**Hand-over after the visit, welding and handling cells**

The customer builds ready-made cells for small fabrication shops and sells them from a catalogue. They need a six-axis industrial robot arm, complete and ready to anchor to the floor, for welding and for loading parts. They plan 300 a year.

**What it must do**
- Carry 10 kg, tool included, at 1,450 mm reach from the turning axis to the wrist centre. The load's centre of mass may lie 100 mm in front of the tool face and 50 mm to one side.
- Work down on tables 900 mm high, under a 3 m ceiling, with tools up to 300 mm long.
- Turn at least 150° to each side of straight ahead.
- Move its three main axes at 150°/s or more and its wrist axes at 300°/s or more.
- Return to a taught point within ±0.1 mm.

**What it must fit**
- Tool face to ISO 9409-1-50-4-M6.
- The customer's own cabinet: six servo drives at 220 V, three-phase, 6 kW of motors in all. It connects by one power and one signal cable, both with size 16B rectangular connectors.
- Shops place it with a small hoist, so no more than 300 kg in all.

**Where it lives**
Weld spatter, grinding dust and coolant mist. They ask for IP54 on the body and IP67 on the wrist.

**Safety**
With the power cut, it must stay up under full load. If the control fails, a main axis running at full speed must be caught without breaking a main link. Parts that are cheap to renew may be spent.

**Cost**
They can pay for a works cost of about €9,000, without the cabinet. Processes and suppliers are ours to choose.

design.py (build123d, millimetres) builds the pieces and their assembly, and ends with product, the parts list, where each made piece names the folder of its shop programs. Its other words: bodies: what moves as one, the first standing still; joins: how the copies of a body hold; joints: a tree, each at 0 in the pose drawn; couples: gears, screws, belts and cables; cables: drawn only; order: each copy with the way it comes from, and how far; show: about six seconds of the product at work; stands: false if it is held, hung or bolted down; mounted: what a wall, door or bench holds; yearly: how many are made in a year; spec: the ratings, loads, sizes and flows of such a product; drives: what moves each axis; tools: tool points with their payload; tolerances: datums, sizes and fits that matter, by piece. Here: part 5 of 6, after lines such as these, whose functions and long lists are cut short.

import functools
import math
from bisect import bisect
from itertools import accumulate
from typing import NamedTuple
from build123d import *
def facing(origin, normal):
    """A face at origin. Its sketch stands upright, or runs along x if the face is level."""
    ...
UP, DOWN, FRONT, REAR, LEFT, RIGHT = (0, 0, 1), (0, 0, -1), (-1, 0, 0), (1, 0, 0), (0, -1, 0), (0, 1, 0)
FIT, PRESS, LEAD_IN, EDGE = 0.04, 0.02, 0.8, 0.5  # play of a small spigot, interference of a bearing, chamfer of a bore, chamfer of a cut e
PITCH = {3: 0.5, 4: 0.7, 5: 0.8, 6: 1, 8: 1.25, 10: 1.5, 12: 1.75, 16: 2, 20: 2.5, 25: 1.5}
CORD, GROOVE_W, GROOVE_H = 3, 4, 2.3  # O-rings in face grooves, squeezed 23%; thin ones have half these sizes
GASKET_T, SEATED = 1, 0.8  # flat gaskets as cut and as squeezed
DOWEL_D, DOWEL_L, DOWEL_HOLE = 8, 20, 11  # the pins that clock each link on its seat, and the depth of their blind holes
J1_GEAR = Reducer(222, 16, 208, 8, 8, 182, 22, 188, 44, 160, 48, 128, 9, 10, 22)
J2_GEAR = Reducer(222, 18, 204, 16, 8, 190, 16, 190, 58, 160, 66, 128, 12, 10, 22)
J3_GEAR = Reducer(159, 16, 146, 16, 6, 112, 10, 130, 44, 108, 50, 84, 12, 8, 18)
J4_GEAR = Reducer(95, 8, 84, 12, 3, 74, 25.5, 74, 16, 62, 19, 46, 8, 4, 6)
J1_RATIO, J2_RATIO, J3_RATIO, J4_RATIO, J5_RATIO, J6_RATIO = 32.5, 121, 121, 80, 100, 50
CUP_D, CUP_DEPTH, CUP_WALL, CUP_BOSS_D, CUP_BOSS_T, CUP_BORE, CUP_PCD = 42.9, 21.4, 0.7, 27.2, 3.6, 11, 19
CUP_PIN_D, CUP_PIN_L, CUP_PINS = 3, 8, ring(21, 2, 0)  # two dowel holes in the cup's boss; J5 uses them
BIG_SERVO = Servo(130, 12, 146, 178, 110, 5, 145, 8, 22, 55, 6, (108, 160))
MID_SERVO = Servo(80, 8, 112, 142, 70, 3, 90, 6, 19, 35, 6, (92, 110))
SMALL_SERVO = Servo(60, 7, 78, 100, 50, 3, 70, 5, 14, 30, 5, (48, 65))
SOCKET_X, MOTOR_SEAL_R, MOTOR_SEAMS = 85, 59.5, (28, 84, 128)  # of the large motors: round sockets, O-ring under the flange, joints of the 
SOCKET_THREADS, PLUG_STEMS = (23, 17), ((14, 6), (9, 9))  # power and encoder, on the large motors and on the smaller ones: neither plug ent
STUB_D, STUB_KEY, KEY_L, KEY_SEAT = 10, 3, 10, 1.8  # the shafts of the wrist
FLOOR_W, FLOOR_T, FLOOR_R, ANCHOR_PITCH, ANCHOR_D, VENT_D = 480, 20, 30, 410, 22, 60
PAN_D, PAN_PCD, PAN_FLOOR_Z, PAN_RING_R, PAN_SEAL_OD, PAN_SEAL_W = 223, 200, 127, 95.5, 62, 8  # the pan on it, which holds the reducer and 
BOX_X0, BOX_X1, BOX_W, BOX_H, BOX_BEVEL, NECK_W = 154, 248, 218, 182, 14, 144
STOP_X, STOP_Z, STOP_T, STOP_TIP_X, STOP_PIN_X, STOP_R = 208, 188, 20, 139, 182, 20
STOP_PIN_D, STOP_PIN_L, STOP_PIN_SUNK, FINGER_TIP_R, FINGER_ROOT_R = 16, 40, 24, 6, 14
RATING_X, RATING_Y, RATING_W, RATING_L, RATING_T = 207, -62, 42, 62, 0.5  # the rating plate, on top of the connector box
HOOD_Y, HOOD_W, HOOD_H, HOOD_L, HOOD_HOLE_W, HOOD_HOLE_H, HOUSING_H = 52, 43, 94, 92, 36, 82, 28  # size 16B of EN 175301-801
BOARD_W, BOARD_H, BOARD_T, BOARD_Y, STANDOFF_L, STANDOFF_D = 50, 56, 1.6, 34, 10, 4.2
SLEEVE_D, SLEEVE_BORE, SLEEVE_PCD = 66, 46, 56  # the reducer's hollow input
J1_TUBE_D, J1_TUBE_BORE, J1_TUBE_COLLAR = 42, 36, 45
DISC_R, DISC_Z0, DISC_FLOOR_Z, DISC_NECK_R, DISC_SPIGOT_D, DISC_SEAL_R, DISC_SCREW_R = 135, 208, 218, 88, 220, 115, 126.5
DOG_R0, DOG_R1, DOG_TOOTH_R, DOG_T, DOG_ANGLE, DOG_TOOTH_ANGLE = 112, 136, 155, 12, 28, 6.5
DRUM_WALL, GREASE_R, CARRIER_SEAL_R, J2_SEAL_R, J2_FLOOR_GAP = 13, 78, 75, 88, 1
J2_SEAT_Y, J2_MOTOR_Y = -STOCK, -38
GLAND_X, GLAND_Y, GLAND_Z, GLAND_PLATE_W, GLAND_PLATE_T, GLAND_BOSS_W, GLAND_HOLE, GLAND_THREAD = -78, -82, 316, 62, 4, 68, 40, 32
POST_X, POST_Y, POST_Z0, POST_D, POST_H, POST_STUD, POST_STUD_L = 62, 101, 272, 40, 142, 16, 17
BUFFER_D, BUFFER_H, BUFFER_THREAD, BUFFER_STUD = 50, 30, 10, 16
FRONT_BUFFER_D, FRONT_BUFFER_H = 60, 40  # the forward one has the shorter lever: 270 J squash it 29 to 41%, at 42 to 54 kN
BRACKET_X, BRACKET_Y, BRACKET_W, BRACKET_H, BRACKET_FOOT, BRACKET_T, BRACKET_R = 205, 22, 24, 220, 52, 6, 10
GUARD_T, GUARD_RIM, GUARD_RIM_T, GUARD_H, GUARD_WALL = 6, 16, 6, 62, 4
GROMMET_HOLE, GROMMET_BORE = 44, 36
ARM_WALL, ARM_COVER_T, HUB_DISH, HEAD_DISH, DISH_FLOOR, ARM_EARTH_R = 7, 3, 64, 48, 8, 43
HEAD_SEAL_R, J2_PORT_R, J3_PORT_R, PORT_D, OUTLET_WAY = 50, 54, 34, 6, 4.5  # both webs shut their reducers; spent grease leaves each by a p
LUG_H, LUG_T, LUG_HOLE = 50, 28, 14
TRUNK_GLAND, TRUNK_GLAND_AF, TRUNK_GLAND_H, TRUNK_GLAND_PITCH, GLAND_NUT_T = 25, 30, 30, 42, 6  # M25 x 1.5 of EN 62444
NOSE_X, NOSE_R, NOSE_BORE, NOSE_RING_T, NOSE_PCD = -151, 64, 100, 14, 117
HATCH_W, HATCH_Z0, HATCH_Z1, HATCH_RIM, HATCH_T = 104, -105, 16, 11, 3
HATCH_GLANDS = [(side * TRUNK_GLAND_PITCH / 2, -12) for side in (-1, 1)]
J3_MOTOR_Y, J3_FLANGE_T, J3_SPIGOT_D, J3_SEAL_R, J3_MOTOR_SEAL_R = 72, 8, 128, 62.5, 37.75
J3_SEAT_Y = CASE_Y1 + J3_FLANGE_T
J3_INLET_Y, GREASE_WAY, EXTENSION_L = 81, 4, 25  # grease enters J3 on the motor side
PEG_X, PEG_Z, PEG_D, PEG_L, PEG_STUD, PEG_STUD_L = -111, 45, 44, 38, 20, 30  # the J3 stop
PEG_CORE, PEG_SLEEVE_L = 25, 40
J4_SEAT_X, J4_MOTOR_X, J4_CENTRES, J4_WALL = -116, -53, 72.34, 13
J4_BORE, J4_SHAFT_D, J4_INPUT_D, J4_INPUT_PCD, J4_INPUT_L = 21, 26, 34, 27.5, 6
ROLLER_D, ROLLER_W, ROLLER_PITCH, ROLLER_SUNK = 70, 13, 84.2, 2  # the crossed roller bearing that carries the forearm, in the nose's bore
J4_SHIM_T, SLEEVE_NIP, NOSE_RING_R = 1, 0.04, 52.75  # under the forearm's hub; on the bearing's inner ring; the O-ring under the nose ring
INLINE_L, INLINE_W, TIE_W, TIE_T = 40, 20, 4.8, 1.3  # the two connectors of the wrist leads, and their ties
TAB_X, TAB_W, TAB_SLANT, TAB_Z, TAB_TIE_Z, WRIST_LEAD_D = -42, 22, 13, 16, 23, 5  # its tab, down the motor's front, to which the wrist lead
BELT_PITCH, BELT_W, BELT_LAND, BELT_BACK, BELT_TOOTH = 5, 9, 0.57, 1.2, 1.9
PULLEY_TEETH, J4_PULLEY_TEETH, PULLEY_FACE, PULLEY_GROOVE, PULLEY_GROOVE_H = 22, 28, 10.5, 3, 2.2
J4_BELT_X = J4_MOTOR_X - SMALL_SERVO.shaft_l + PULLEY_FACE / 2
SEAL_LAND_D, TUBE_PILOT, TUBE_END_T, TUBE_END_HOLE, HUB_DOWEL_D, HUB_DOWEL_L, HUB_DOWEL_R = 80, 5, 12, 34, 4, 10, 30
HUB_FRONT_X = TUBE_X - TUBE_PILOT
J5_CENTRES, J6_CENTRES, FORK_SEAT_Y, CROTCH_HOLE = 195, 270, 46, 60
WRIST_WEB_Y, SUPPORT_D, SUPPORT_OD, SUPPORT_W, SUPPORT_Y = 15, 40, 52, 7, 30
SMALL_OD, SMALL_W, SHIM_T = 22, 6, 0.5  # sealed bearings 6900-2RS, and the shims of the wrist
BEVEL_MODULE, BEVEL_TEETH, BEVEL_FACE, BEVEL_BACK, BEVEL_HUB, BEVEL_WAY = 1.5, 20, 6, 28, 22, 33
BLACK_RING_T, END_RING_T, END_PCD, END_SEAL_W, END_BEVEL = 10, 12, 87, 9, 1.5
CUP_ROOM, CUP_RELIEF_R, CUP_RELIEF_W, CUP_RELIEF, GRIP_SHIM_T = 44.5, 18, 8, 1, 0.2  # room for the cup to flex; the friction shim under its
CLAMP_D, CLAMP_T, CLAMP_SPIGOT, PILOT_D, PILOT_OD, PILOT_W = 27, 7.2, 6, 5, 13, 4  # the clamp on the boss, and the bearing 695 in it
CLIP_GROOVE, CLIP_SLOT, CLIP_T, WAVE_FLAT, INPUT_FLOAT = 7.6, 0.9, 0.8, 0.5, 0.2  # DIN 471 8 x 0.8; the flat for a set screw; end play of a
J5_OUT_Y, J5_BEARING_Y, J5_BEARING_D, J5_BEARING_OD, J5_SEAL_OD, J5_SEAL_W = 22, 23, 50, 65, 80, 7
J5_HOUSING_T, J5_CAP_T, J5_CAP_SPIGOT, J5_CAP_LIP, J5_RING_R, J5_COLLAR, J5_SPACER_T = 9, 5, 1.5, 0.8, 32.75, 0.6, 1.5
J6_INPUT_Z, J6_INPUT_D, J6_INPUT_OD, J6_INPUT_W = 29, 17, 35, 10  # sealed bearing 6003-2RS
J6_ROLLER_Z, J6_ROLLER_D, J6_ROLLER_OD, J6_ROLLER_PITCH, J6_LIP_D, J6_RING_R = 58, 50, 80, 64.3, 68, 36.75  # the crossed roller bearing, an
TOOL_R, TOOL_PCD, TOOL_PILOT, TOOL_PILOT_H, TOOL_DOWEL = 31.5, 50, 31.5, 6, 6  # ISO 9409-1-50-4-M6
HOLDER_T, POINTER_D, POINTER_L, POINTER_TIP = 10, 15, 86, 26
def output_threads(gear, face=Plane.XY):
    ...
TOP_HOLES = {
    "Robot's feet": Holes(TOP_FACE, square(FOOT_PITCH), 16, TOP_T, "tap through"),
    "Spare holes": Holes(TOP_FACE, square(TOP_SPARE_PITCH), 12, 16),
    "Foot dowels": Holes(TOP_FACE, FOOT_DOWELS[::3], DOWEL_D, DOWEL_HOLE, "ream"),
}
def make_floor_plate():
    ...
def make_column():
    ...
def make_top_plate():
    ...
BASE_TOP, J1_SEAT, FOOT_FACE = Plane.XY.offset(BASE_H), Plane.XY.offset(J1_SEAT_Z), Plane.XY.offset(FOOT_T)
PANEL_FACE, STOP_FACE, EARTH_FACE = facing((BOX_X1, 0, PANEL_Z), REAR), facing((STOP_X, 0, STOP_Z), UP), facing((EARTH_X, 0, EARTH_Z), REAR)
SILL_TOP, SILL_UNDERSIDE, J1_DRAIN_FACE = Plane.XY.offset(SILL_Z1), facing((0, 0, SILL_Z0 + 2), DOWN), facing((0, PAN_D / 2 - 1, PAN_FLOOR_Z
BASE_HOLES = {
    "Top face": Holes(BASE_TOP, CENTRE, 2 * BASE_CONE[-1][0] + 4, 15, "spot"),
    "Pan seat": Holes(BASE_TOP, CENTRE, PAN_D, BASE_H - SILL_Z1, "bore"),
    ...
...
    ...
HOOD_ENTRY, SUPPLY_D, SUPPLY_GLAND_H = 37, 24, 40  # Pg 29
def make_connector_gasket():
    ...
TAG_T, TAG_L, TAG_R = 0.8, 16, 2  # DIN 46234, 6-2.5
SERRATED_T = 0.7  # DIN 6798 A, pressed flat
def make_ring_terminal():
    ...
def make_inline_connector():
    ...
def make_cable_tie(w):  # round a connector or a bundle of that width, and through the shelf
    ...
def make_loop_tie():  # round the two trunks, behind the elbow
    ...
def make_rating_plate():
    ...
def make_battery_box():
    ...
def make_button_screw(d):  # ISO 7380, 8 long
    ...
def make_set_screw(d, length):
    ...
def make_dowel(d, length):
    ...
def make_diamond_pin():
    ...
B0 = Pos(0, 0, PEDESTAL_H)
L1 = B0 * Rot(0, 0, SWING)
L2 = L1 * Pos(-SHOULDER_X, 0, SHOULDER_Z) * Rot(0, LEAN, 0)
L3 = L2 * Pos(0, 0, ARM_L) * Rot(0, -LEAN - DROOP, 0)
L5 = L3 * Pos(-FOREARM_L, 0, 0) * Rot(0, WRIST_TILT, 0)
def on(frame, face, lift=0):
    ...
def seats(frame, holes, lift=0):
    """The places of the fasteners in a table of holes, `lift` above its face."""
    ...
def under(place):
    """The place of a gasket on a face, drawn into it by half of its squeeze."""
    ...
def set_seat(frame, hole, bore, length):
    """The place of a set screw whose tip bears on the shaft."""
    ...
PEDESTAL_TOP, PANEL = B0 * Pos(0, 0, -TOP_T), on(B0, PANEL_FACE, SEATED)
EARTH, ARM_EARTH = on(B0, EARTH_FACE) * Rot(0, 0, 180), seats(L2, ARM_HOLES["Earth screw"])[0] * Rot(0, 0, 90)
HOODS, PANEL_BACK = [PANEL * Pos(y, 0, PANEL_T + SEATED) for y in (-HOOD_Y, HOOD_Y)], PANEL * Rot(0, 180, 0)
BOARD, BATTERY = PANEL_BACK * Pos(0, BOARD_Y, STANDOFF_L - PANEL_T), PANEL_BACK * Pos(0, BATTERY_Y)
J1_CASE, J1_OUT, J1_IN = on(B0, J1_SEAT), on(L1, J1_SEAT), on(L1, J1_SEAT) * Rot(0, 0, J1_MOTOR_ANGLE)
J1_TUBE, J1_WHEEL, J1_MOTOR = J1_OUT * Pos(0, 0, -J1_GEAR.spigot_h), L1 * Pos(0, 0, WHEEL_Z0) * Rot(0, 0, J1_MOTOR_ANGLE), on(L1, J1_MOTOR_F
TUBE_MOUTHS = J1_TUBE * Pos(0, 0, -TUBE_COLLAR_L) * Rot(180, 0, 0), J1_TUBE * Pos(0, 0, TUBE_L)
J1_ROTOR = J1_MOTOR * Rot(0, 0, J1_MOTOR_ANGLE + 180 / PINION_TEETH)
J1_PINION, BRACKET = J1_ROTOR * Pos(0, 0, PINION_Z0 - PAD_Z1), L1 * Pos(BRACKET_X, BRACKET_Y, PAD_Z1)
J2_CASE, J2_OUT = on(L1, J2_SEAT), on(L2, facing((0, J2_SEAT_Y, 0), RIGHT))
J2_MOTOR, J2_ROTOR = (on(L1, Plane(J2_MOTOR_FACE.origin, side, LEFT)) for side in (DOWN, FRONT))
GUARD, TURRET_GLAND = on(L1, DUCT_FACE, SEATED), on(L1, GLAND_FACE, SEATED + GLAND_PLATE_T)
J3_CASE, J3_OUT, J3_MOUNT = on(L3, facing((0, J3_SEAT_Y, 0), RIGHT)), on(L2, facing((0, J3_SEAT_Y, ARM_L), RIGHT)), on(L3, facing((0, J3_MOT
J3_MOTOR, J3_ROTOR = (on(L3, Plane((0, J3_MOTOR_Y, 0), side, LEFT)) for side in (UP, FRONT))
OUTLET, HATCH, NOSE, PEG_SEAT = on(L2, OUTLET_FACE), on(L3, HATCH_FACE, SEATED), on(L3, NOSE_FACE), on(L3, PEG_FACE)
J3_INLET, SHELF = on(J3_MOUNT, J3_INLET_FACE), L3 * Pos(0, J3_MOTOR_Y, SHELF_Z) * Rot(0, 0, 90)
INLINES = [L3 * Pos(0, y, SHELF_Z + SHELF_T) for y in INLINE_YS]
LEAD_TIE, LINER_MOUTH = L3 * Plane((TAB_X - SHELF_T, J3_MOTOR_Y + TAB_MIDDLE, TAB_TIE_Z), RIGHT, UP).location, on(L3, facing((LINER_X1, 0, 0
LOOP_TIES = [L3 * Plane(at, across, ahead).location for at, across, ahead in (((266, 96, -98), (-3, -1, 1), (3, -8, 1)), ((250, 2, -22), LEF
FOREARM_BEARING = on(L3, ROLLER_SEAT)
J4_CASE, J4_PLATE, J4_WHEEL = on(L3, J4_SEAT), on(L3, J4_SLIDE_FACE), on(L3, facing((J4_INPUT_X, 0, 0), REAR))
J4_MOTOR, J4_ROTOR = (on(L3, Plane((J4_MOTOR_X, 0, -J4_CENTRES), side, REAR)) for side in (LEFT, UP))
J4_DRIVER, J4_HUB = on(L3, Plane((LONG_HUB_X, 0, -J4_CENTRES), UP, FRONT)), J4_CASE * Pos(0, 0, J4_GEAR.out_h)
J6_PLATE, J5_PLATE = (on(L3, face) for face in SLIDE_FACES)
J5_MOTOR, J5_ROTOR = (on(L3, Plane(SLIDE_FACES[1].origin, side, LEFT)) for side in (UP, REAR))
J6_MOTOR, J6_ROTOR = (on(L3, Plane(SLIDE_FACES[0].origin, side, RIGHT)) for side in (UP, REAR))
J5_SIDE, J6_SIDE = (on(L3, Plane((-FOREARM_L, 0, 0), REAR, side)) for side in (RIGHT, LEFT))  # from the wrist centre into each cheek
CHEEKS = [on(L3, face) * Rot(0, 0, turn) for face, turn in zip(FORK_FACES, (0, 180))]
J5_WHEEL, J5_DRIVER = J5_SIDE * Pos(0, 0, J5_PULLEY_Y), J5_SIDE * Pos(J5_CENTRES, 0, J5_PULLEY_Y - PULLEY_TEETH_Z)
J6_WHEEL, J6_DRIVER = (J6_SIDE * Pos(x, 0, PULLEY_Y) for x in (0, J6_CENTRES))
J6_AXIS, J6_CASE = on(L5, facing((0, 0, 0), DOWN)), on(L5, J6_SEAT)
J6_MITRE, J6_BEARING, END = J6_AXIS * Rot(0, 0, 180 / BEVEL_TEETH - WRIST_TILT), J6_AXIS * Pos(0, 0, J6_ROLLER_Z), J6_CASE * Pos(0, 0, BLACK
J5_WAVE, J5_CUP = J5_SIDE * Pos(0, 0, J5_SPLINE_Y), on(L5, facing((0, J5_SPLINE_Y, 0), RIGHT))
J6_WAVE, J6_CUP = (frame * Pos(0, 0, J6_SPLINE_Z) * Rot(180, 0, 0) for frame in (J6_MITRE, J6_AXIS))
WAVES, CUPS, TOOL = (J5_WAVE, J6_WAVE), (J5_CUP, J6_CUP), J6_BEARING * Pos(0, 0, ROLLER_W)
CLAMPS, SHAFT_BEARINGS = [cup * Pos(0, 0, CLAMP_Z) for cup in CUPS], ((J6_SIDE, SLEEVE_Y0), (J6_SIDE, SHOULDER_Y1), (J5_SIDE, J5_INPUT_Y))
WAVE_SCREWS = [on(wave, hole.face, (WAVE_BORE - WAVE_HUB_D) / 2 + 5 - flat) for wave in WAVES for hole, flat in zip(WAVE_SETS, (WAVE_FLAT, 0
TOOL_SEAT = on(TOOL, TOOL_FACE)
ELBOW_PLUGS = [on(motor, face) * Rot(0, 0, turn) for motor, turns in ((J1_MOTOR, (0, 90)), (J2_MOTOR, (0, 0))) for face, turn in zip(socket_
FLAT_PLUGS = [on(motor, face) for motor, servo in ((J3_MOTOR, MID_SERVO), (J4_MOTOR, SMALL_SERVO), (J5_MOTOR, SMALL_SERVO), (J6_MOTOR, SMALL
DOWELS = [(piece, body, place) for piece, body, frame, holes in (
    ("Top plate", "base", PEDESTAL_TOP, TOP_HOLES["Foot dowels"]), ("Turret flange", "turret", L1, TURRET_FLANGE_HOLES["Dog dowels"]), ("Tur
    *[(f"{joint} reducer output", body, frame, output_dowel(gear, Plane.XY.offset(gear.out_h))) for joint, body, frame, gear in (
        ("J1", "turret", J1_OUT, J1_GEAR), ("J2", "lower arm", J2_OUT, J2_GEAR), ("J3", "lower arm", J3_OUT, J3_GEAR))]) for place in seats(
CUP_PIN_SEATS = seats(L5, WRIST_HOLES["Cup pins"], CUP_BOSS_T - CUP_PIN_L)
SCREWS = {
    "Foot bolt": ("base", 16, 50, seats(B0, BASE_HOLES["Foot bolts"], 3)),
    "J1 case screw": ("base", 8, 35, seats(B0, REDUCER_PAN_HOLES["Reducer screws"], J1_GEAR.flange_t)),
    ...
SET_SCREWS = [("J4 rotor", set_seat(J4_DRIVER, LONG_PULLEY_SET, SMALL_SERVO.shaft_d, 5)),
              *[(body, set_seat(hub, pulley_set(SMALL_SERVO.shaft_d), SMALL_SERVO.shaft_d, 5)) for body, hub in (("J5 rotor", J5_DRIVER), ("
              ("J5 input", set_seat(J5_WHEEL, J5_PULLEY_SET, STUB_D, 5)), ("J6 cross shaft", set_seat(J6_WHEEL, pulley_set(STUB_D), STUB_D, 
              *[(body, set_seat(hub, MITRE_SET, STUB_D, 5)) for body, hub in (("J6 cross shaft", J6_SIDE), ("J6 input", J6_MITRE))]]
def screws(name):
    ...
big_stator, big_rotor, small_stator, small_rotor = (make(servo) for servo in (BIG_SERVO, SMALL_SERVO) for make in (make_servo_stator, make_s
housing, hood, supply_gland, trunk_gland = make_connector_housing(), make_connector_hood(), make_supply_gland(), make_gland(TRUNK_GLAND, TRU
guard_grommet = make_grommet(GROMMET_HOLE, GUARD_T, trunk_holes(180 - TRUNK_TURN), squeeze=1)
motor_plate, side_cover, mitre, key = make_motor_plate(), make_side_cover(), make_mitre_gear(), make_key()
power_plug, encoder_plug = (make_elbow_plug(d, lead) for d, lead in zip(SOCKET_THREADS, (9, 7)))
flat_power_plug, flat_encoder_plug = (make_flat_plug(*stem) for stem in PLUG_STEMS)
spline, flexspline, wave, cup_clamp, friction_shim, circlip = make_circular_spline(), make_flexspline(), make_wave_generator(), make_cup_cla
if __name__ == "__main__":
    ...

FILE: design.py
    pilot_inner, pilot_outer = make_ring(PILOT_D, 7.6, PILOT_W, 0.2), make_ring(7.7, PILOT_OD, PILOT_W, 0.2)
    carrier_ring, j6_ring, j5_seal = make_o_ring(2 * CARRIER_SEAL_R - CORD), make_o_ring(2 * J6_RING_R - CORD / 2, CORD / 2), make_shaft_seal(2 * J5_LAND_R, J5_SEAL_OD, J5_SEAL_W)
    motor_pulley, nipple, lock_nut = make_pulley(SMALL_SERVO.shaft_d, SMALL_SERVO.key), make_grease_nipple(), make_lock_nut()
    foot_washer, standoff, motor_ring, lug_plug = make_ring(17, 30, 3), make_ring(3, STANDOFF_D, STANDOFF_L, 0.1), make_o_ring(2 * MOTOR_SEAL_R - CORD), make_plug(LUG_HOLE, 9, 0.5, 0.5)
    small_inner, small_outer, shim, plug = make_ring(STUB_D, 13.8, SMALL_W), make_ring(13.9, SMALL_OD, SMALL_W), make_ring(STUB_D + 0.1, 13, SHIM_T), make_button_screw(6)
    dowel, tube_bush, terminal, serrated = make_dowel(DOWEL_D + PRESS / 2, DOWEL_L), make_tube_bush(), make_ring_terminal(), make_ring(6.4, 11, SERRATED_T)
    inline, tie, hard_washer, vent_plug = make_inline_connector(), make_cable_tie(INLINE_W), make_ring(6.4, 11, 1.6), make_button_screw(5)

    assembly = Compound(children=[
        Pos(0, 0, 0) * make_floor_plate(),  # Floor plate-1
        Pos(0, 0, FLOOR_T) * make_column(),  # Column-1
        PEDESTAL_TOP * make_top_plate(),  # Top plate-1
        *[place * dowel for _, _, place in DOWELS],  # Dowel
        B0 * make_base(),  # Base-1
        *[place * foot_washer for place in seats(B0, BASE_HOLES["Foot bolts"])],  # Foot washer
        on(B0, STOP_FACE) * make_stop_block(),  # Stop block-1
        seats(B0, BASE_HOLES["Stop dowel"], -STOP_PIN_SUNK)[0] * make_dowel(STOP_PIN_D + PRESS / 2, STOP_PIN_L),  # Stop dowel-1
        on(B0, STOP_FACE, STOP_T) * make_ring(13, 24, 2.5),  # Stop washer-1
        B0 * Pos(RATING_X, RATING_Y, BOX_H) * make_rating_plate(),  # Rating plate-1
        *[place * terminal for place in (EARTH, ARM_EARTH)],  # Earth terminal
        *[place * Pos(0, 0, TAG_T) * serrated for place in (EARTH, ARM_EARTH)],  # Earth washer
        under(on(B0, PANEL_FACE)) * make_connector_plate_gasket(),  # Connector plate gasket-1
        PANEL * make_connector_plate(),  # Connector plate-1
        *[under(place * Pos(0, 0, -SEATED)) * make_connector_gasket() for place in HOODS],  # Connector gasket
        HOODS[0] * housing,  # Power housing-1
        HOODS[1] * housing,  # Signal housing-1
        HOODS[0] * hood,  # Power hood-1
        HOODS[1] * hood,  # Signal hood-1
        *[place * Pos(0, 0, HOOD_L) * supply_gland for place in HOODS],  # Supply gland
        *[BOARD * Pos(x, y, -STANDOFF_L) * standoff for x, y in BOARD_SCREWS],  # Standoff
        BOARD * make_battery_board(),  # Battery board-1
        BATTERY * make_battery_box(),  # Battery box-1

        B0 * make_reducer_pan(),  # Reducer pan-1
        B0 * Pos(0, 0, PAN_SEAL_Z) * make_shaft_seal(J1_TUBE_COLLAR, PAN_SEAL_OD, PAN_SEAL_W),  # Pan seal-1
        on(B0, J1_SEAT, -GROOVE_H / 2) * make_o_ring(2 * PAN_RING_R - CORD),  # Pan O-ring-1
        J1_CASE * make_reducer_case(J1_GEAR),  # J1 reducer case-1
        J1_OUT * make_reducer_output(J1_GEAR, J1_INPUT, bore=J1_TUBE_D),  # J1 reducer output-1
        J1_IN * make_hollow_input(J1_INPUT, SLEEVE_BORE, J1_INPUT_THREADS),  # J1 reducer input-1
        J1_TUBE * make_cable_tube(),  # Cable tube-1
        *[place * tube_bush for place in TUBE_MOUTHS],  # Tube bush
        J1_TUBE * Pos(0, 0, TUBE_GROOVE_Z) * make_o_ring(39.5, CORD / 2),  # Tube O-ring-1
        *[on(frame, face, -GROOVE_H / 2) * carrier_ring for frame, face in ((L1, CARRIER_FACE), (L2, J2_OUT_SEAT))],  # Carrier O-ring
        L1 * make_turret_flange(),  # Turret flange-1
        on(L1, DISC_TOP, -GROOVE_H / 2) * make_o_ring(2 * DISC_SEAL_R - CORD),  # Turret O-ring-1
        J1_WHEEL * make_centre_gear(),  # Centre gear-1
        L1 * make_turret(),  # Turret-1
        L1 * Pos(0, 0, DISC_Z0 - DOG_T) * make_stop_dog(),  # Stop dog-1
        J1_PINION * make_pinion(),  # Pinion-1
        set_seat(J1_PINION, PINION_SET, BIG_SERVO.shaft_d, 8) * make_set_screw(6, 8),  # Pinion set screw-1
        *[place * big_stator for place in (J1_MOTOR, J2_MOTOR)],  # Large motor stator
        *[place * big_rotor for place in (J1_ROTOR, J2_ROTOR)],  # Large motor rotor
        *[place * Pos(0, 0, -GROOVE_H / 2) * motor_ring for place in (J1_MOTOR, J2_MOTOR)],  # Motor O-ring
        *[place * power_plug for place in ELBOW_PLUGS[::2]],  # Power elbow plug
        *[place * encoder_plug for place in ELBOW_PLUGS[1::2]],  # Encoder elbow plug
        *[place * nipple for place in (on(L1, J1_NIPPLE_FACE), *seats(L1, TURRET_HOLES["J2 grease nipple"]), J3_INLET * Pos(0, 0, EXTENSION_L))],  # Grease nipple
        *[place * plug for place in (on(B0, J1_DRAIN_FACE), on(L2, J2_DRAIN_FACE), on(L2, J3_DRAIN_FACE))],  # Drain plug
        on(L1, LEVEL_PLUG_FACE) * plug,  # Level plug-1
        seats(L1, TURRET_HOLES["J2 vent"])[0] * plug,  # J2 vent plug-1
        BRACKET * make_cable_bracket(),  # Cable bracket-1
        on(BRACKET, facing((0, 0, BRACKET_EYE_Z), REAR)) * make_plug(BRACKET_EYE, BRACKET_T, 2.5, 0.4, [(0, 0, 7)]),  # Bracket grommet-1
        under(on(L1, GLAND_FACE)) * make_gland_plate_gasket(),  # Gland plate gasket-1
        on(L1, GLAND_FACE, SEATED) * make_gland_plate(),  # Gland plate-1
        TURRET_GLAND * make_turret_gland(),  # Turret gland-1
        on(L1, POST_FACE) * make_stop_post(),  # Stop post-1
        on(L1, POST_FACE, POST_H) * make_buffer(BUFFER_D, BUFFER_H),  # Buffer-1
        on(L1, RAMP_FACE) * make_buffer(FRONT_BUFFER_D, FRONT_BUFFER_H),  # Forward buffer-1

        on(L1, J2_FLOOR, J2_FLOOR_GAP - GROOVE_H / 2) * make_o_ring(2 * J2_SEAL_R - CORD),  # J2 O-ring-1
        J2_CASE * make_reducer_case(J2_GEAR),  # J2 reducer case-1
        J2_OUT * make_reducer_output(J2_GEAR, J2_INPUT, bore=J2_INPUT[0] + 1, cam=False),  # J2 reducer output-1
        J2_CASE * make_input_gear(J2_INPUT, BIG_SERVO, J2_MOTOR_Y + BIG_SERVO.shaft_l - J2_SEAT_Y),  # J2 reducer input-1
        L2 * make_lower_arm(),  # Lower arm-1
        on(L2, HUB_WEB_FACE) * make_j2_pressure_ring(),  # J2 pressure ring-1
        on(L2, HEAD_WEB_FACE) * make_j3_pressure_ring(),  # J3 pressure ring-1
        on(L2, J3_OUT_SEAT, -GROOVE_H / 2) * make_o_ring(2 * HEAD_SEAL_R - CORD),  # Head O-ring-1
        *[on(L2, face) * lug_plug for face in LUG_FACES],  # Lug plug
        on(L2, HUB_FACE) * make_hub_cover(),  # Hub cover-1
        on(L2, HUB_FACE) * make_grommet(GROMMET_HOLE, ARM_COVER_T, [(0, 0, GROMMET_BORE)]),  # Hub grommet-1
        on(L2, HEAD_FACE) * make_head_cover(),  # Head cover-1
        *[place * trunk_gland for place in seats(L2, ARM_HOLES["Gland threads"])],  # Arm gland
        under(on(L1, DUCT_FACE)) * make_duct_gasket(),  # Duct gasket-1
        GUARD * make_guard_plate(),  # Guard plate-1
        *[GUARD * Pos(x, y) * guard_grommet for x, y in GUARD_WAYS],  # Guard grommet
        under(GUARD * Pos(0, 0, GUARD_T)) * make_guard_gasket(),  # Guard gasket-1
        GUARD * Pos(0, 0, GUARD_T + SEATED) * make_guard_cover(),  # Guard cover-1

        J3_CASE * make_reducer_case(J3_GEAR),  # J3 reducer case-1
        J3_OUT * make_reducer_output(J3_GEAR, J3_INPUT, bore=J3_INPUT[0] + 1, cam=False),  # J3 reducer output-1
        J3_CASE * make_input_gear(J3_INPUT, MID_SERVO, J3_MOTOR_Y + MID_SERVO.shaft_l - J3_SEAT_Y),  # J3 reducer input-1
        J3_MOUNT * make_j3_motor_flange(),  # J3 motor flange-1
        J3_INLET * make_nipple_extension(),  # Nipple extension-1
        on(J3_MOUNT, J3_CASE_FACE, -GROOVE_H / 2) * make_o_ring(2 * J3_SEAL_R - CORD),  # J3 O-ring-1
        on(J3_MOUNT, J3_MOTOR_FACE, -GROOVE_H / 4) * make_o_ring(2 * J3_MOTOR_SEAL_R - CORD / 2, CORD / 2),  # J3 motor O-ring-1
        J3_MOTOR * make_servo_stator(MID_SERVO),  # J3 motor stator-1
        J3_ROTOR * make_servo_rotor(MID_SERVO),  # J3 motor rotor-1
        L3 * make_elbow_housing(),  # Elbow housing-1
        PEG_SEAT * make_stop_peg(),  # Stop peg-1
        PEG_SEAT * Pos(0, 0, PEG_L) * make_ring(PEG_CORE - 0.6, BUFFER_D, PEG_SLEEVE_L, 1.5),  # Peg sleeve-1
        SHELF * make_connector_shelf(),  # Connector shelf-1
        INLINES[0] * inline,  # Wrist power connector-1
        INLINES[1] * inline,  # Wrist signal connector-1
        *[on(place, facing((0, 0, 0), REAR)) * tie for place in INLINES],  # Cable tie
        LEAD_TIE * make_cable_tie(2 * WRIST_LEAD_D),  # Lead tie-1
        *[place * make_loop_tie() for place in LOOP_TIES],  # Loop tie
        under(on(L3, LID_FACE)) * make_lid_gasket(),  # Lid gasket-1
        on(L3, LID_FACE, SEATED) * make_elbow_lid(),  # Elbow lid-1
        under(on(L3, HATCH_FACE)) * make_hatch_gasket(),  # Hatch gasket-1
        HATCH * make_hatch_plate(),  # Hatch plate-1
        *[HATCH * Pos(x, y, HATCH_T) * trunk_gland for x, y in HATCH_GLANDS],  # Hatch gland
        *[HATCH * Pos(x, y, -GLAND_NUT_T) * lock_nut for x, y in HATCH_GLANDS],  # Gland nut

        J4_CASE * make_reducer_case(J4_GEAR),  # J4 reducer case-1
        J4_CASE * make_reducer_output(J4_GEAR, J4_INPUT),  # J4 reducer output-1
        J4_CASE * make_hollow_input(J4_INPUT, J4_BORE, J4_INPUT_THREADS, flange=J4_INPUT_D),  # J4 reducer input-1
        J4_WHEEL * make_j4_pulley(),  # J4 pulley-1
        J4_DRIVER * make_j4_motor_pulley(),  # J4 motor pulley-1
        on(L3, Plane((J4_BELT_X, 0, 0), DOWN, REAR)) * make_belt(J4_PULLEY_TEETH, J4_CENTRES),  # J4 belt-1
        *[place * small_stator for place in (J4_MOTOR, J5_MOTOR, J6_MOTOR)],  # Small motor stator
        *[place * small_rotor for place in (J4_ROTOR, J5_ROTOR, J6_ROTOR)],  # Small motor rotor
        *[place * motor_plate for place in (J4_PLATE, J5_PLATE, J6_PLATE)],  # Motor plate
        *[place * flat_power_plug for place in FLAT_PLUGS[::2]],  # Flat power plug
        *[place * flat_encoder_plug for place in FLAT_PLUGS[1::2]],  # Flat encoder plug
        J4_HUB * make_j4_shim(),  # J4 shim-1
        J4_HUB * make_forearm_hub(),  # Forearm hub-1
        seats(J4_HUB, FOREARM_HUB_HOLES["Dowel"], -HUB_DOWEL_L / 2 - 1)[0] * make_dowel(HUB_DOWEL_D, HUB_DOWEL_L),  # Hub dowel-1
        FOREARM_BEARING * make_roller_ring(ROLLER_D, ROLLER_PITCH),  # Forearm bearing inner ring-1
        FOREARM_BEARING * make_roller_ring(NOSE_BORE, ROLLER_PITCH),  # Forearm bearing outer ring-1
        FOREARM_BEARING * Pos(0, 0, ROLLER_W) * make_seal_sleeve(),  # Seal sleeve-1
        NOSE * make_nose_ring(),  # Nose ring-1
        NOSE * Pos(0, 0, GROOVE_H / 4) * make_o_ring(2 * NOSE_RING_R - CORD / 2, CORD / 2),  # Nose O-ring-1
        NOSE * Pos(0, 0, NOSE_SEAL_Z + NOSE_SEAL_W) * Rot(180, 0, 0) * make_shaft_seal(SEAL_LAND_D, NOSE_SEAL_OD, NOSE_SEAL_W),  # J4 seal-1

        L3 * make_forearm(),  # Forearm-1
        *[place * hard_washer for place in seats(L3, HUB_THREADS, TUBE_END_T)],  # Forearm washer
        on(L3, facing((HUB_FRONT_X, 0, 0), REAR)) * make_liner(),  # Liner-1
        LINER_MOUTH * make_liner_bush(),  # Liner bush-1
        on(L3, CROTCH_FACE, 0.6) * make_plug(CROTCH_HOLE, 8, 3, 1.2),  # Fork plug-1
        *[under(place) * make_side_cover_gasket() for place in CHEEKS],  # Side cover gasket
        *[place * Pos(0, 0, SEATED) * side_cover for place in CHEEKS],  # Side cover
        under(on(L3, TOP_COVER_FACE)) * make_top_cover_gasket(),  # Top cover gasket-1
        on(L3, TOP_COVER_FACE, SEATED) * make_top_cover(),  # Top cover-1
        *[place * motor_pulley for place in (J5_DRIVER, J6_DRIVER)],  # Motor pulley
        J5_WHEEL * make_j5_pulley(),  # J5 pulley-1
        J6_WHEEL * make_wrist_pulley(),  # Wrist pulley-1
        *[place * make_set_screw(4, 5) for _, place in SET_SCREWS],  # Set screw
        J5_WHEEL * Pos(0, 0, PULLEY_FACE / 2) * make_belt(PULLEY_TEETH, J5_CENTRES),  # J5 belt-1
        J6_SIDE * Pos(0, 0, BELT_Y) * make_belt(PULLEY_TEETH, J6_CENTRES),  # J6 belt-1

        J5_WAVE * spline,  # J5 circular spline-1
        J5_CUP * flexspline,  # J5 flexspline-1
        J5_WAVE * wave,  # J5 wave generator-1
        J6_CUP * spline,  # J6 circular spline-1
        J6_CUP * flexspline,  # J6 flexspline-1
        J6_WAVE * wave,  # J6 wave generator-1

        *[cup * Pos(0, 0, -CUP_DEPTH - GRIP_SHIM_T) * friction_shim for cup in CUPS],  # Friction shim
        CUP_PIN_SEATS[0] * make_dowel(CUP_PIN_D, CUP_PIN_L),  # Cup pin-1
        CUP_PIN_SEATS[1] * make_diamond_pin(),  # Cup diamond pin-1
        *[place * cup_clamp for place in CLAMPS],  # Cup clamp
        *[cup * Pos(0, 0, PILOT_Z) * pilot_inner for cup in CUPS],  # Pilot bearing inner ring
        *[cup * Pos(0, 0, PILOT_Z) * pilot_outer for cup in CUPS],  # Pilot bearing outer ring
        *[place * Pos(0, 0, -CLIP_T) * circlip for place in WAVES],  # Circlip
        *[place * make_set_screw(3, 5) for place in WAVE_SCREWS],  # Wave generator screw

        J5_SIDE * make_j5_housing(),  # J5 housing-1
        J5_SIDE * make_j5_cap(),  # J5 cap-1
        J5_WAVE * make_j5_input_shaft(),  # J5 input shaft-1
        J5_WHEEL * Pos(0, 0, -J5_SPACER_T) * make_ring(STUB_D + 0.1, 13, J5_SPACER_T, 0.1),  # J5 pulley spacer-1
        J5_SIDE * Pos(0, 0, J5_BEARING_Y) * make_thin_ring(J5_BEARING_D, J5_BEARING_OD),  # J5 bearing inner ring-1
        J5_SIDE * Pos(0, 0, J5_BEARING_Y) * make_thin_ring(J5_BEARING_OD, J5_BEARING_D),  # J5 bearing outer ring-1
        L5 * make_wrist_body(),  # Wrist body-1
        seats(L5, WRIST_HOLES["Grease plug"])[0] * plug,  # Wrist grease plug-1
        *[place * vent_plug for place in seats(L5, WRIST_HOLES["Vent plugs"])],  # Wrist vent plug
        *[on(L5, face) * Rot(180, 0, 0) * j5_seal for face in (J5_FACE, SUPPORT_FACE)],  # J5 seal
        on(J5_SIDE, J5_CAP_SEAT, -GROOVE_H / 4) * make_o_ring(2 * J5_RING_R - CORD / 2, CORD / 2),  # J5 O-ring-1
        *[on(frame, face, -GROOVE_H / 4) * j6_ring for frame, face in ((L5, J6_BEARING_SEAT), (J6_CASE, BLACK_LIP))],  # J6 O-ring
        J6_SIDE * Pos(0, 0, SUPPORT_Y) * make_thin_ring(SUPPORT_D, SUPPORT_OD),  # Support bearing inner ring-1
        J6_SIDE * Pos(0, 0, SUPPORT_Y) * make_thin_ring(SUPPORT_OD, SUPPORT_D),  # Support bearing outer ring-1
        J6_SIDE * Pos(0, 0, SUPPORT_Y + SUPPORT_W) * make_ring(SUPPORT_D + 0.1, SUPPORT_D + 4, SHIM_T),  # Support shim-1
        J6_SIDE * make_bearing_sleeve(),  # Bearing sleeve-1
        J6_SIDE * make_cross_shaft(),  # Cross shaft-1
        *[side * Pos(0, 0, y) * small_inner for side, y in SHAFT_BEARINGS],  # Shaft bearing inner ring
        *[side * Pos(0, 0, y) * small_outer for side, y in SHAFT_BEARINGS],  # Shaft bearing outer ring
        *[place * Pos(0, 0, y) * shim for place, y in ((J6_SIDE, BEVEL_BACK), (J6_SIDE, SLEEVE_Y1), (J6_MITRE, BEVEL_BACK))],  # Shim
        *[on(place, face) * key for place, face in ((J6_SIDE, KEY_FACES[0]), (J6_SIDE, KEY_FACES[1]), (J6_WAVE, J6_KEY_FACE), (J5_WAVE, J5_KEY_FACE))],  # Key
        *[place * mitre for place in (J6_SIDE, J6_MITRE)],  # Mitre gear

        J6_WAVE * make_j6_input_shaft(),  # J6 input shaft-1
        J6_AXIS * Pos(0, 0, J6_INPUT_Z) * make_ring(J6_INPUT_D, 22.8, J6_INPUT_W),  # J6 input bearing inner ring-1
        J6_AXIS * Pos(0, 0, J6_INPUT_Z) * make_ring(22.9, J6_INPUT_OD, J6_INPUT_W),  # J6 input bearing outer ring-1
        J6_AXIS * make_j6_hub(),  # J6 hub-1
        J6_BEARING * make_roller_ring(J6_ROLLER_D, J6_ROLLER_PITCH),  # J6 bearing inner ring-1
        J6_BEARING * make_roller_ring(J6_ROLLER_OD, J6_ROLLER_PITCH),  # J6 bearing outer ring-1
        J6_CASE * make_j6_clamp_ring(),  # J6 clamp ring-1
        END * make_end_ring(),  # End ring-1
        END * Pos(0, 0, END_SEAL_Z) * Rot(180, 0, 0) * make_shaft_seal(2 * TOOL_R, J6_ROLLER_OD, END_SEAL_W),  # J6 seal-1
        TOOL * make_tool_flange(),  # Tool flange-1
        seats(TOOL, TOOL_FLANGE_HOLES["Tool dowel"], -5.5)[0] * make_dowel(TOOL_DOWEL, 12),  # Tool dowel-1
        TOOL_SEAT * make_pointer_holder(),  # Pointer holder-1
        TOOL_SEAT * Pos(0, 0, HOLDER_T) * make_pointer(),  # Pointer-1

        *[place * screw for place, screw in screws("Foot bolt")],  # Foot bolt
        *[place * screw for place, screw in screws("J1 case screw")],  # J1 case screw
        *[place * screw for place, screw in screws("Pan screw")],  # Pan screw
        *[place * screw for place, screw in screws("Stop bolt")],  # Stop bolt
        *[place * screw for place, screw in screws("Connector plate screw")],  # Connector plate screw
        *[place * screw for place, screw in screws("Earth screw")],  # Earth screw
        *[place * screw for place, screw in screws("Arm earth screw")],  # Arm earth screw
        *[place * screw for place, screw in screws("Connector screw")],  # Connector screw
        *[place * screw for place, screw in screws("Board screw")],  # Board screw
        *[place * screw for place, screw in screws("Battery screw")],  # Battery screw
        *[place * screw for place, screw in screws("J1 carrier screw")],  # J1 carrier screw
        *[place * screw for place, screw in screws("Centre gear screw")],  # Centre gear screw
        *[place * screw for place, screw in screws("Turret screw")],  # Turret screw
        *[place * screw for place, screw in screws("Dog screw")],  # Dog screw
        *[place * screw for place, screw in screws("J1 motor screw")],  # J1 motor screw
        *[place * screw for place, screw in screws("Bracket screw")],  # Bracket screw
        *[place * screw for place, screw in screws("Gland plate screw")],  # Gland plate screw
        *[place * screw for place, screw in screws("J2 case screw")],  # J2 case screw
        *[place * screw for place, screw in screws("J2 motor screw")],  # J2 motor screw
        *[place * screw for place, screw in screws("J2 draw bolt")],  # J2 draw bolt
        *[place * screw for place, screw in screws("J3 draw bolt")],  # J3 draw bolt
        *[place * screw for place, screw in screws("Guard plate screw")],  # Guard plate screw
        *[place * screw for place, screw in screws("Guard cover screw")],  # Guard cover screw
        *[place * screw for place, screw in screws("J2 carrier screw")],  # J2 carrier screw
        *[place * screw for place, screw in screws("J3 carrier screw")],  # J3 carrier screw
        *[place * screw for place, screw in screws("Hub cover screw")],  # Hub cover screw
        *[place * screw for place, screw in screws("Head cover screw")],  # Head cover screw
        *[place * screw for place, screw in screws("Zero mark screw")],  # Zero mark screw
        *[place * screw for place, screw in screws("J3 motor screw")],  # J3 motor screw
        *[place * screw for place, screw in screws("Shelf screw")],  # Shelf screw
        *[place * screw for place, screw in screws("J3 case screw")],  # J3 case screw
        *[place * screw for place, screw in screws("J4 case screw")],  # J4 case screw
        *[place * screw for place, screw in screws("J4 pulley screw")],  # J4 pulley screw
        *[place * screw for place, screw in screws("J4 motor screw")],  # J4 motor screw
        *[place * screw for place, screw in screws("J4 plate screw")],  # J4 plate screw
        *[place * screw for place, screw in screws("Nose ring screw")],  # Nose ring screw
        *[place * screw for place, screw in screws("Lid screw")],  # Lid screw
        *[place * screw for place, screw in screws("Hatch screw")],  # Hatch screw
        *[place * screw for place, screw in screws("J4 output screw")],  # J4 output screw
        *[place * screw for place, screw in screws("Forearm screw")],  # Forearm screw
        *[place * screw for place, screw in screws("J5 case screw")],  # J5 case screw
        *[place * screw for place, screw in screws("J5 spline screw")],  # J5 spline screw
        *[place * screw for place, screw in screws("Sleeve screw")],  # Sleeve screw
        *[place * screw for place, screw in screws("J5 motor screw")],  # J5 motor screw
        *[place * screw for place, screw in screws("J6 motor screw")],  # J6 motor screw
        *[place * screw for place, screw in screws("J5 plate screw")],  # J5 plate screw
        *[place * screw for place, screw in screws("J6 plate screw")],  # J6 plate screw
        *[place * screw for place, screw in screws("J5 cover screw")],  # J5 cover screw
        *[place * screw for place, screw in screws("J6 cover screw")],  # J6 cover screw
        *[place * screw for place, screw in screws("Top cover screw")],  # Top cover screw
        *[place * screw for place, screw in screws("J5 output screw")],  # J5 output screw
        *[place * screw for place, screw in screws("J6 spline screw")],  # J6 spline screw
        *[place * screw for place, screw in screws("J6 output screw")],  # J6 output screw
        *[place * screw for place, screw in screws("End ring screw")],  # End ring screw
        *[place * screw for place, screw in screws("Tool flange screw")],  # Tool flange screw
        *[place * screw for place, screw in screws("Tool screw")],  # Tool screw
    ])


# ==== The product


def point(frame, *at):
    return [round(v, 2) for v in (frame * Pos(*at) if at else frame).position]


def way(frame, direction=UP):
    return [round(v, 5) for v in (frame * Pos(direction)).position - frame.position]


def copies(name, count=None):
    return [f"{name}-{k + 1}" for k in range(count or len(SCREWS[name][3]))]


def one(*names):
    return [name if name[-1].isdigit() else f"{name}-1" for name in names]


def thread(male, d, start, end, pitch=None):
    return {"male": male, "d": d, "pitch": pitch or PITCH[d], "from": list(start), "to": list(end)}


def tapped(*tables):
    return [thread(False, t.d, point(t.face.location, x, y, 0), point(t.face.location, x, y, -t.depth)) for t in tables if t.kind.startswith("tap") for x, y in t.at]


def stud(d, length):
    return thread(True, d, (0, 0, -RELIEF * PITCH[d]), (0, 0, -length))


ORANGE, GREY, BLACK, POLYURETHANE = "#f5761a paint", "#59626b paint", "black paint", "#e8701c plastic"
# The four aluminium links are tempered to T6 before they are machined.
IRON, ALLOY, BAR, STEEL, S355, SHEET, C45, GEAR_STEEL = "ductile iron", "aluminium A356", "aluminium 6061-T6", "mild steel S235", "structural steel S355", "aluminium 5052-H32", "steel C45", "case-hardening steel 16MnCr5"
MADE = {  # material, finish, threads
    "Floor plate": (STEEL, GREY, []),
    "Column": (STEEL, GREY, []),
    "Top plate": (STEEL, GREY, tapped(*TOP_HOLES.values())),
    "Base": (IRON, ORANGE, tapped(*BASE_HOLES.values())),
    "Stop block": (STEEL, ORANGE, []),
    "Connector plate": (STEEL, BLACK, tapped(*PANEL_HOLES.values())),
    "Battery board": ("FR4", "green plastic", []),
    "Reducer pan": (BAR, "aluminium", tapped(*REDUCER_PAN_HOLES.values())),
    "Cable tube": (C45, "blackened steel", []),
    "Tube bush": ("acetal (POM)", "white plastic", []),
    "Turret flange": (IRON, ORANGE, tapped(*TURRET_FLANGE_HOLES.values())),
    "Centre gear": (GEAR_STEEL, "steel", []),
    "Pinion": (GEAR_STEEL, "steel", tapped(PINION_SET)),
    "Turret": (IRON, ORANGE, tapped(*TURRET_HOLES.values())),
    "Stop dog": (STEEL, ORANGE, []),
    "Cable bracket": (S355, ORANGE, []),
    "Gland plate": (STEEL, BLACK, [thread(False, GLAND_THREAD, (0, 0, GLAND_PLATE_T), (0, 0, 0), GLAND_PITCH)]),
    "Stop post": (C45, ORANGE, [stud(POST_STUD, POST_STUD_L), *tapped(POST_THREAD)]),
    "Stop peg": ("alloy steel 42CrMo4", "blackened steel", [stud(PEG_STUD, PEG_STUD_L)]),
    "Lower arm": (ALLOY, ORANGE, tapped(*ARM_HOLES.values())),
    "J2 pressure ring": (S355, "blackened steel", []),
    "J3 pressure ring": (S355, "blackened steel", []),
    "Hub cover": (SHEET, ORANGE, []),
    "Head cover": (SHEET, ORANGE, []),
    "Guard plate": (SHEET, ORANGE, tapped(*GUARD_PLATE_HOLES.values())),
    "Guard cover": (ALLOY, ORANGE, []),
    "J3 motor flange": (BAR, "aluminium", tapped(*J3_FLANGE_HOLES.values())),
    "Elbow housing": (ALLOY, ORANGE, tapped(*ELBOW_HOLES.values())),
    "Connector shelf": (STEEL, "zinc steel", []),
    "Elbow lid": (ALLOY, ORANGE, []),
    "Hatch plate": (SHEET, ORANGE, []),
    "J4 pulley": (BAR, "aluminium", []),
    "J4 motor pulley": (BAR, "aluminium", tapped(LONG_PULLEY_SET)),
    "Motor plate": (STEEL, "zinc steel", tapped(*SLIDE_HOLES.values())),
    "Nose ring": (BAR, ORANGE, tapped(*NOSE_RING_HOLES.values())),
    "J4 shim": (STEEL, "ground steel", []),
    "Forearm hub": (C45, "steel", tapped(*FOREARM_HUB_HOLES.values())),
    "Seal sleeve": (C45, "ground steel", []),
    "Forearm": (ALLOY, ORANGE, tapped(*FOREARM_HOLES.values())),
    "Liner": (BAR, "aluminium", []),
    "Liner bush": ("acetal (POM)", "white plastic", []),
    "Side cover": (BAR, ORANGE, []),
    "Top cover": (BAR, ORANGE, []),
    "Wrist body": (ALLOY, ORANGE, tapped(*WRIST_HOLES.values())),
    "Bearing sleeve": (C45, "steel", []),
    "Cross shaft": (C45, "steel", []),
    "J5 housing": (C45, "steel", tapped(*J5_HOUSING_HOLES.values())),
    "J5 cap": (BAR, "aluminium", []),
    "Cup clamp": (C45, "steel", []),
    "J5 input shaft": (C45, "steel", []),
    "J6 input shaft": (C45, "steel", []),
    "J6 hub": ("alloy steel 42CrMo4", "steel", tapped(*J6_HUB_HOLES.values())),
    "J6 clamp ring": (C45, "blackened steel", []),
    "End ring": (BAR, ORANGE, []),
    "Tool flange": (C45, "blackened steel", tapped(*TOOL_FLANGE_HOLES.values())),
    "Pointer holder": (C45, "#6d6a60 steel", tapped(*HOLDER_HOLES.values())),
    "Pointer": ("stainless steel 303", "stainless steel", [stud(STUD_D, POINTER_STUD_L)]),
    **{f"{name} gasket": ("rubber NBR", "black rubber", []) for name in ("Connector plate", "Gland plate", "Duct", "Guard", "Lid", "Hatch", "Side cover", "Top cover")},
}


def bought(name, material, finish, grams, threads=(), **more):
    return {"bought": name, "material": material, "finish": finish, "grams": grams, **({"threads": list(threads)} if threads else {}), **more}


def rubber(name, grams, **more):
    return bought(name, "rubber NBR", "black rubber", grams, **more)


def reducer(joint, gear, name, grams, finish="steel", input_threads=()):
    """The three pieces of one bought reducer."""
    return {f"{joint} reducer case": bought(name, "steel", finish, grams[0]),
            f"{joint} reducer output": bought(name, "steel", "steel", grams[1], tapped(output_threads(gear))),
            f"{joint} reducer input": bought(name, "steel", "steel", grams[2], tapped(*input_threads))}


def cup_set(joint, ratio, rating):
    """The three parts of one bought strain wave set."""
    name = f"strain wave reducer, cup component set 17, {ratio} to 1, {rating}"
    return {f"{joint} circular spline": bought(name, "cast iron", "grey steel", 75),
            f"{joint} flexspline": bought(name, "alloy steel", "bright steel", 30),
            f"{joint} wave generator": bought(name, "bearing steel", "bright steel", 45, tapped(*WAVE_SETS))}


def motor(title, servo, rating, grams):
    name = f"AC servo motor, {servo.frame} frame, 220 V {rating}, keyed shaft, oil seal, 24 V brake, multi-turn absolute encoder"
    sockets = [thread(True, d, point(f.location), point(f.location, 0, 0, -10), 1) for f, d in zip(socket_faces(servo), SOCKET_THREADS) if servo is BIG_SERVO]
    return {f"{title} stator": bought(name, "aluminium and steel", BLACK, grams[0], sockets), f"{title} rotor": bought(name, "steel", "steel", grams[1], tapped(*draw_thread(servo)))}


def gland_thread(d):
    return [thread(True, d, (0, 0, 0), (0, 0, -GLAND_STUB), GLAND_PITCH)]


def belt(teeth, centres):
    count = belt_teeth(teeth, centres)
    return bought(f"timing belt round-tooth 5 mm, {BELT_W} wide, endless, {count * BELT_PITCH} long, {count} teeth", "rubber", "black rubber", round(0.15 * count), flexible=True)


CONNECTORS = {kind: f"heavy-duty connector size 16B, {insert}: bulkhead housing with cable yoke, and latched hood" for kind, insert in (
    ("Power", "500 V, with 35 A and 10 A pins, coding A"), ("Signal", "50 V, with screened 5 A sockets, coding B"))}
SUPPORT_BEARING = "ball bearing 6808-2RS, 40 x 52 x 7, sealed on both sides"
ROLLER_BEARING = "crossed roller bearing 70 x 100 x 13, split outer ring, 27.7 kN"
J5_BEARING = "ball bearing 6810-2RS, 50 x 65 x 7, sealed on both sides"
J6_ROLLER_BEARING = "crossed roller bearing 50 x 80 x 13, split inner ring, 20.9 kN"
BLACK_SCREWS = "Foot bolt", "Tool screw"
PIECES = {
    **{name: {"folder": name.lower().replace(" ", "_"), "material": material, "finish": finish, **({"threads": threads} if threads else {})} for name, (material, finish, threads) in MADE.items()},
    **{name: {"bought": f"ISO4762 M{d}x{length}", "finish": "blackened steel" if name in BLACK_SCREWS else "zinc steel"} for name, (_, d, length, _) in SCREWS.items()},
    **reducer("J1", J1_GEAR, "hollow cycloidal reducer, size 50C, 32.5:1, 490 N m, with main bearings and seals", (5400, 7900, 1300), ORANGE, [J1_INPUT_THREADS]),
    **reducer("J2", J2_GEAR, "cycloidal reducer, size 80E, 121:1, 784 N m, with main bearings, seal and input gear", (5000, 7300, 400)),
    **reducer("J3", J3_GEAR, "cycloidal reducer, size 42N, 121:1, 412 N m, with main bearings, seal and input gear", (2500, 3600, 200)),
    **reducer("J4", J4_GEAR, "hollow-shaft strain wave reducer, size 20, 80:1, 34 N m, with crossed roller bearing", (550, 650, 100), input_threads=[J4_INPUT_THREADS]),
    **cup_set("J5", J5_RATIO, "high-torque grade, 31 N m (70 peak)"),
    **cup_set("J6", J6_RATIO, "16 N m (34 peak)"),
    **motor("Large motor", BIG_SERVO, "2 kW, 6.4 N m (19 peak), 3000 rpm (5000 top)", (6600, 1800)),
    **motor("J3 motor", MID_SERVO, "750 W, 2.39 N m (7.2 peak), 3000 rpm (5000 top)", (2670, 530)),
    **motor("Small motor", SMALL_SERVO, "200 W, 0.64 N m (1.9 peak), 3000 rpm (6000 top)", (1220, 180)),
    **{f"{kind} elbow plug": bought(f"keyed round motor plug M{d} x 1 with elbow and cable clamp, {rating}", "zinc", "nickel-plated", grams, [thread(False, d, (0, 0, -8), (0, 0, 0), 1)])
       for kind, d, rating, grams in zip(("Power", "Encoder"), SOCKET_THREADS, ("6 power contacts, 500 V 35 A", "9 screened signal contacts, 50 V 3 A"), (95, 60))},
    "Flat power plug": bought("keyed flat motor plug with latch and cable clamp, 6 power contacts in a row, 250 V 15 A", "PA6", "black plastic", 6),
    "Flat encoder plug": bought("keyed square encoder plug with latch and cable clamp, 9 screened signal contacts, 50 V 1 A", "PA6", "#8b8d90 plastic", 5),
    "Wrist power connector": bought("in-line connector, latched pair, coding A, 12 crimp contacts, 400 V 5 A", "PA6", "black plastic", 22),
    "Wrist signal connector": bought("screened in-line connector, latched pair, coding B, 14 crimp contacts, 50 V 1 A", "PA6", "#8b8d90 plastic", 22),
    "Lead tie": bought("cable tie 4.8 x 120, heat-stabilised nylon, 220 N", "PA6", "black plastic", 0.8, flexible=True),
    "Cable tie": bought("cable tie 4.8 x 160, heat-stabilised nylon, 220 N", "PA6", "black plastic", 1, flexible=True),
    "Loop tie": bought("cable tie 4.8 x 120, nylon, 220 N", "PA6", "black plastic", 0.8, flexible=True),
    "Earth terminal": bought("uninsulated cable lug DIN 46234, 6-2.5", "copper, tinned", "tin", 1),
    "Earth washer": bought("serrated lock washer DIN 6798 A 6.4", "spring steel", "zinc steel", 0.35),
    "J4 belt": belt(J4_PULLEY_TEETH, J4_CENTRES),
    "J5 belt": belt(PULLEY_TEETH, J5_CENTRES),
    "J6 belt": belt(PULLEY_TEETH, J6_CENTRES),
    "Motor pulley": bought("timing pulley HTD 5M, 22 teeth, 9 mm belt, bore 14 with keyway", "aluminium", "aluminium", 35, tapped(pulley_set(SMALL_SERVO.shaft_d))),
    "Wrist pulley": bought("timing pulley HTD 5M, 22 teeth, 9 mm belt, without flanges, bore 10 with keyway", "aluminium", "aluminium", 32, tapped(pulley_set(STUB_D))),
    "J5 pulley": bought("timing pulley HTD 5M, 22 teeth, 9 mm belt, without flanges or hub, bore 10 with keyway", "aluminium", "aluminium", 20, tapped(J5_PULLEY_SET)),
    "J5 pulley spacer": bought(f"precision shim ring 10 x 13 x {J5_SPACER_T}, steel", "steel", "steel", 0.6),
    "Mitre gear": bought("mitre bevel gear, module 1.5, 20 teeth, bore 10 with keyway, hardened", "hardened steel", "steel", 48, tapped(MITRE_SET)),
    "Key": bought("parallel key DIN6885 A 3 x 3 x 10, steel C45", C45, "bright steel", 0.66),
    "Shim": bought(f"precision shim ring 10 x 13 x {SHIM_T}, steel", "steel", "steel", 0.2),
    "Support shim": bought(f"precision shim ring 40 x 44 x {SHIM_T}, steel", "steel", "steel", 1),  # picked from a set in steps of 0.02, to take up the wrist's end play
    "Friction shim": bought(f"diamond-coated friction shim 11 x 27 x {GRIP_SHIM_T} for a size 17 flexspline", "steel", "grey steel", 0.7),
    "Circlip": bought("shaft circlip DIN 471 8 x 0.8, groove 7.6 x 0.9", "spring steel", "blackened spring steel", 0.235, flexible=True),
    "Pilot bearing inner ring": {"bought": "BEARING 695"},
    "Pilot bearing outer ring": {"bought": "BEARING 695"},
    "J6 input bearing inner ring": {"bought": "BEARING 6003"},
    "J6 input bearing outer ring": {"bought": "BEARING 6003"},
    "J5 bearing inner ring": bought(J5_BEARING, "bearing steel", "ground steel", 23),
    "J5 bearing outer ring": bought(J5_BEARING, "bearing steel", "ground steel", 29),
    "J6 bearing inner ring": bought(J6_ROLLER_BEARING, "bearing steel", "ground steel", 113.2),
    "J6 bearing outer ring": bought(J6_ROLLER_BEARING, "bearing steel", "ground steel", 156.8),
    "Shaft bearing inner ring": {"bought": "BEARING 6900"},
    "Shaft bearing outer ring": {"bought": "BEARING 6900"},
    "Support bearing inner ring": bought(SUPPORT_BEARING, "bearing steel", "ground steel", 14),
    "Support bearing outer ring": bought(SUPPORT_BEARING, "bearing steel", "ground steel", 19),
    "Forearm bearing inner ring": bought(ROLLER_BEARING, "bearing steel", "ground steel", 150.3),
    "Forearm bearing outer ring": bought(ROLLER_BEARING, "bearing steel", "ground steel", 199.7),
    "Pan seal": rubber("rotary shaft seal 45 x 62 x 8, type A, nbr", 25.1),
    "J4 seal": rubber("rotary shaft seal 80 x 100 x 10, type A, nbr", 62),
    "J5 seal": rubber("rotary shaft seal 64 x 80 x 7, type A, nbr", 28),
    "J6 seal": rubber("rotary shaft seal 63 x 80 x 9, type A, nbr", 38),
    "Tube O-ring": {"bought": f"ORING 39.5x{CORD / 2}"},
    **{f"{name} O-ring": {"bought": f"ORING {2 * r - cord:g}x{cord}"} for name, r, cord in (
        ("Carrier", CARRIER_SEAL_R, CORD), ("Turret", DISC_SEAL_R, CORD), ("Motor", MOTOR_SEAL_R, CORD), ("J2", J2_SEAL_R, CORD), ("J3", J3_SEAL_R, CORD), ("J3 motor", J3_MOTOR_SEAL_R, CORD / 2),
        ("Pan", PAN_RING_R, CORD), ("Head", HEAD_SEAL_R, CORD), ("Nose", NOSE_RING_R, CORD / 2), ("J5", J5_RING_R, CORD / 2), ("J6", J6_RING_R, CORD / 2))},
    "Grease nipple": bought("grease nipple M6, DIN 71412 A, straight", "zinc steel", "zinc steel", 3.1, [thread(True, 6, (0, 0, 0), (0, 0, -5.5))]),
    "Nipple extension": bought(f"grease nipple extension M6, {EXTENSION_L} long", "zinc steel", "zinc steel", 12, [thread(True, 6, (0, 0, 0), (0, 0, -5.5)), thread(False, 6, (0, 0, EXTENSION_L), (0, 0, EXTENSION_L - 8))]),
    "Drain plug": {"bought": "ISO7380 M6x8"},
    "Level plug": {"bought": "ISO7380 M6x8"},
    "J2 vent plug": {"bought": "ISO7380 M6x8"},
    "Wrist vent plug": {"bought": "ISO7380 M5x8"},
    "Wrist grease plug": {"bought": "ISO7380 M6x8"},
    **{name: bought(f"polyurethane bump stop {d} x {height}, 90 Shore A, on a steel plate with M10 stud", "polyurethane rubber", POLYURETHANE, grams, [thread(True, BUFFER_THREAD, (0, 0, 0), (0, 0, -BUFFER_STUD))])
       for name, d, height, grams in (("Buffer", BUFFER_D, BUFFER_H, 115), ("Forward buffer", FRONT_BUFFER_D, FRONT_BUFFER_H, 195))},
    "Peg sleeve": bought("polyurethane buffer sleeve 50 x 25 x 40, 90 Shore A", "polyurethane rubber", POLYURETHANE, 72),
    "Lug plug": rubber("barbed rubber blanking plug for a 14 mm hole", 2),
    "Fork plug": rubber("barbed rubber blanking plug for a 60 mm hole", 28),
    "Hub grommet": rubber("rubber grommet for a 44 mm hole, 44 x 36, 3 mm panel", 8),
    "Guard grommet": rubber("slit rubber grommet for a 44 mm hole, 6 mm panel, for two cables of 14 mm", 20),
    "Bracket grommet": rubber("barbed push-in rubber grommet for a 12 mm hole and a 7 mm cable", 1),
    "Connector gasket": rubber("flange gasket for a size 16B bulkhead housing, nbr", 2),
    **{f"{kind} housing": bought(name, "die-cast aluminium", "#85848c paint", 260) for kind, name in CONNECTORS.items()},

    **{f"{kind} hood": bought(name, "die-cast aluminium", "#85848c paint", 330, [thread(False, HOOD_ENTRY, (0, 0, HOOD_L), (0, 0, HOOD_L - GLAND_STUB - 3), GLAND_PITCH)]) for kind, name in CONNECTORS.items()},
    "Supply gland": bought("brass cable gland Pg 29 with saddle clamp, cable 18 to 25 mm, IP68", "brass", "nickel-plated", 170, gland_thread(HOOD_ENTRY)),
    "Turret gland": bought("nylon cable gland M32 x 1.5 with a four-hole insert", "PA6", "#8b8d90 plastic", 38, gland_thread(GLAND_THREAD)),
    **dict.fromkeys(("Hatch gland", "Arm gland"), bought("nylon cable gland M25 x 1.5 with sealing ring, closed on a 14 mm cable", "PA6", "black plastic", 19, gland_thread(TRUNK_GLAND))),
    "Gland nut": bought("nylon lock nut M25 x 1.5 for a cable gland", "PA6", "black plastic", 2.8, [thread(False, TRUNK_GLAND, (0, 0, GLAND_NUT_T), (0, 0, 0), GLAND_PITCH)]),
    "Battery box": bought("battery box with one lithium cell ER26500 behind its PTC fuse, 3.6 V 8.5 Ah, with lead and plug", "ABS", "black plastic", 75),
    "Rating plate": bought(f"blank aluminium rating plate {RATING_L} x {RATING_W} x {RATING_T}, self-adhesive", "aluminium", "aluminium", 3.5),
    "Standoff": {"bought": f"STANDOFF M3x{STANDOFF_L}"},
    "Foot washer": {"bought": "ISO7089 M16", "finish": "blackened steel"},
    "Stop washer": {"bought": "ISO7089 M12"},
    "Forearm washer": bought("hardened washer ISO 7092 6, 300 HV", "hardened steel", "zinc steel", 0.8),
    "Stop dowel": bought(f"hardened dowel pin {STOP_PIN_D} m6 x {STOP_PIN_L}, steel, ISO 8734", "hardened steel, 60 HRC", "ground steel", 62),
    "Dowel": bought(f"hardened dowel pin {DOWEL_D} m6 x {DOWEL_L}, steel, ISO 8734", "hardened steel, 60 HRC", "ground steel", 7.8),
    "Hub dowel": {"bought": f"ISO2338 {HUB_DOWEL_D}x{HUB_DOWEL_L}"},
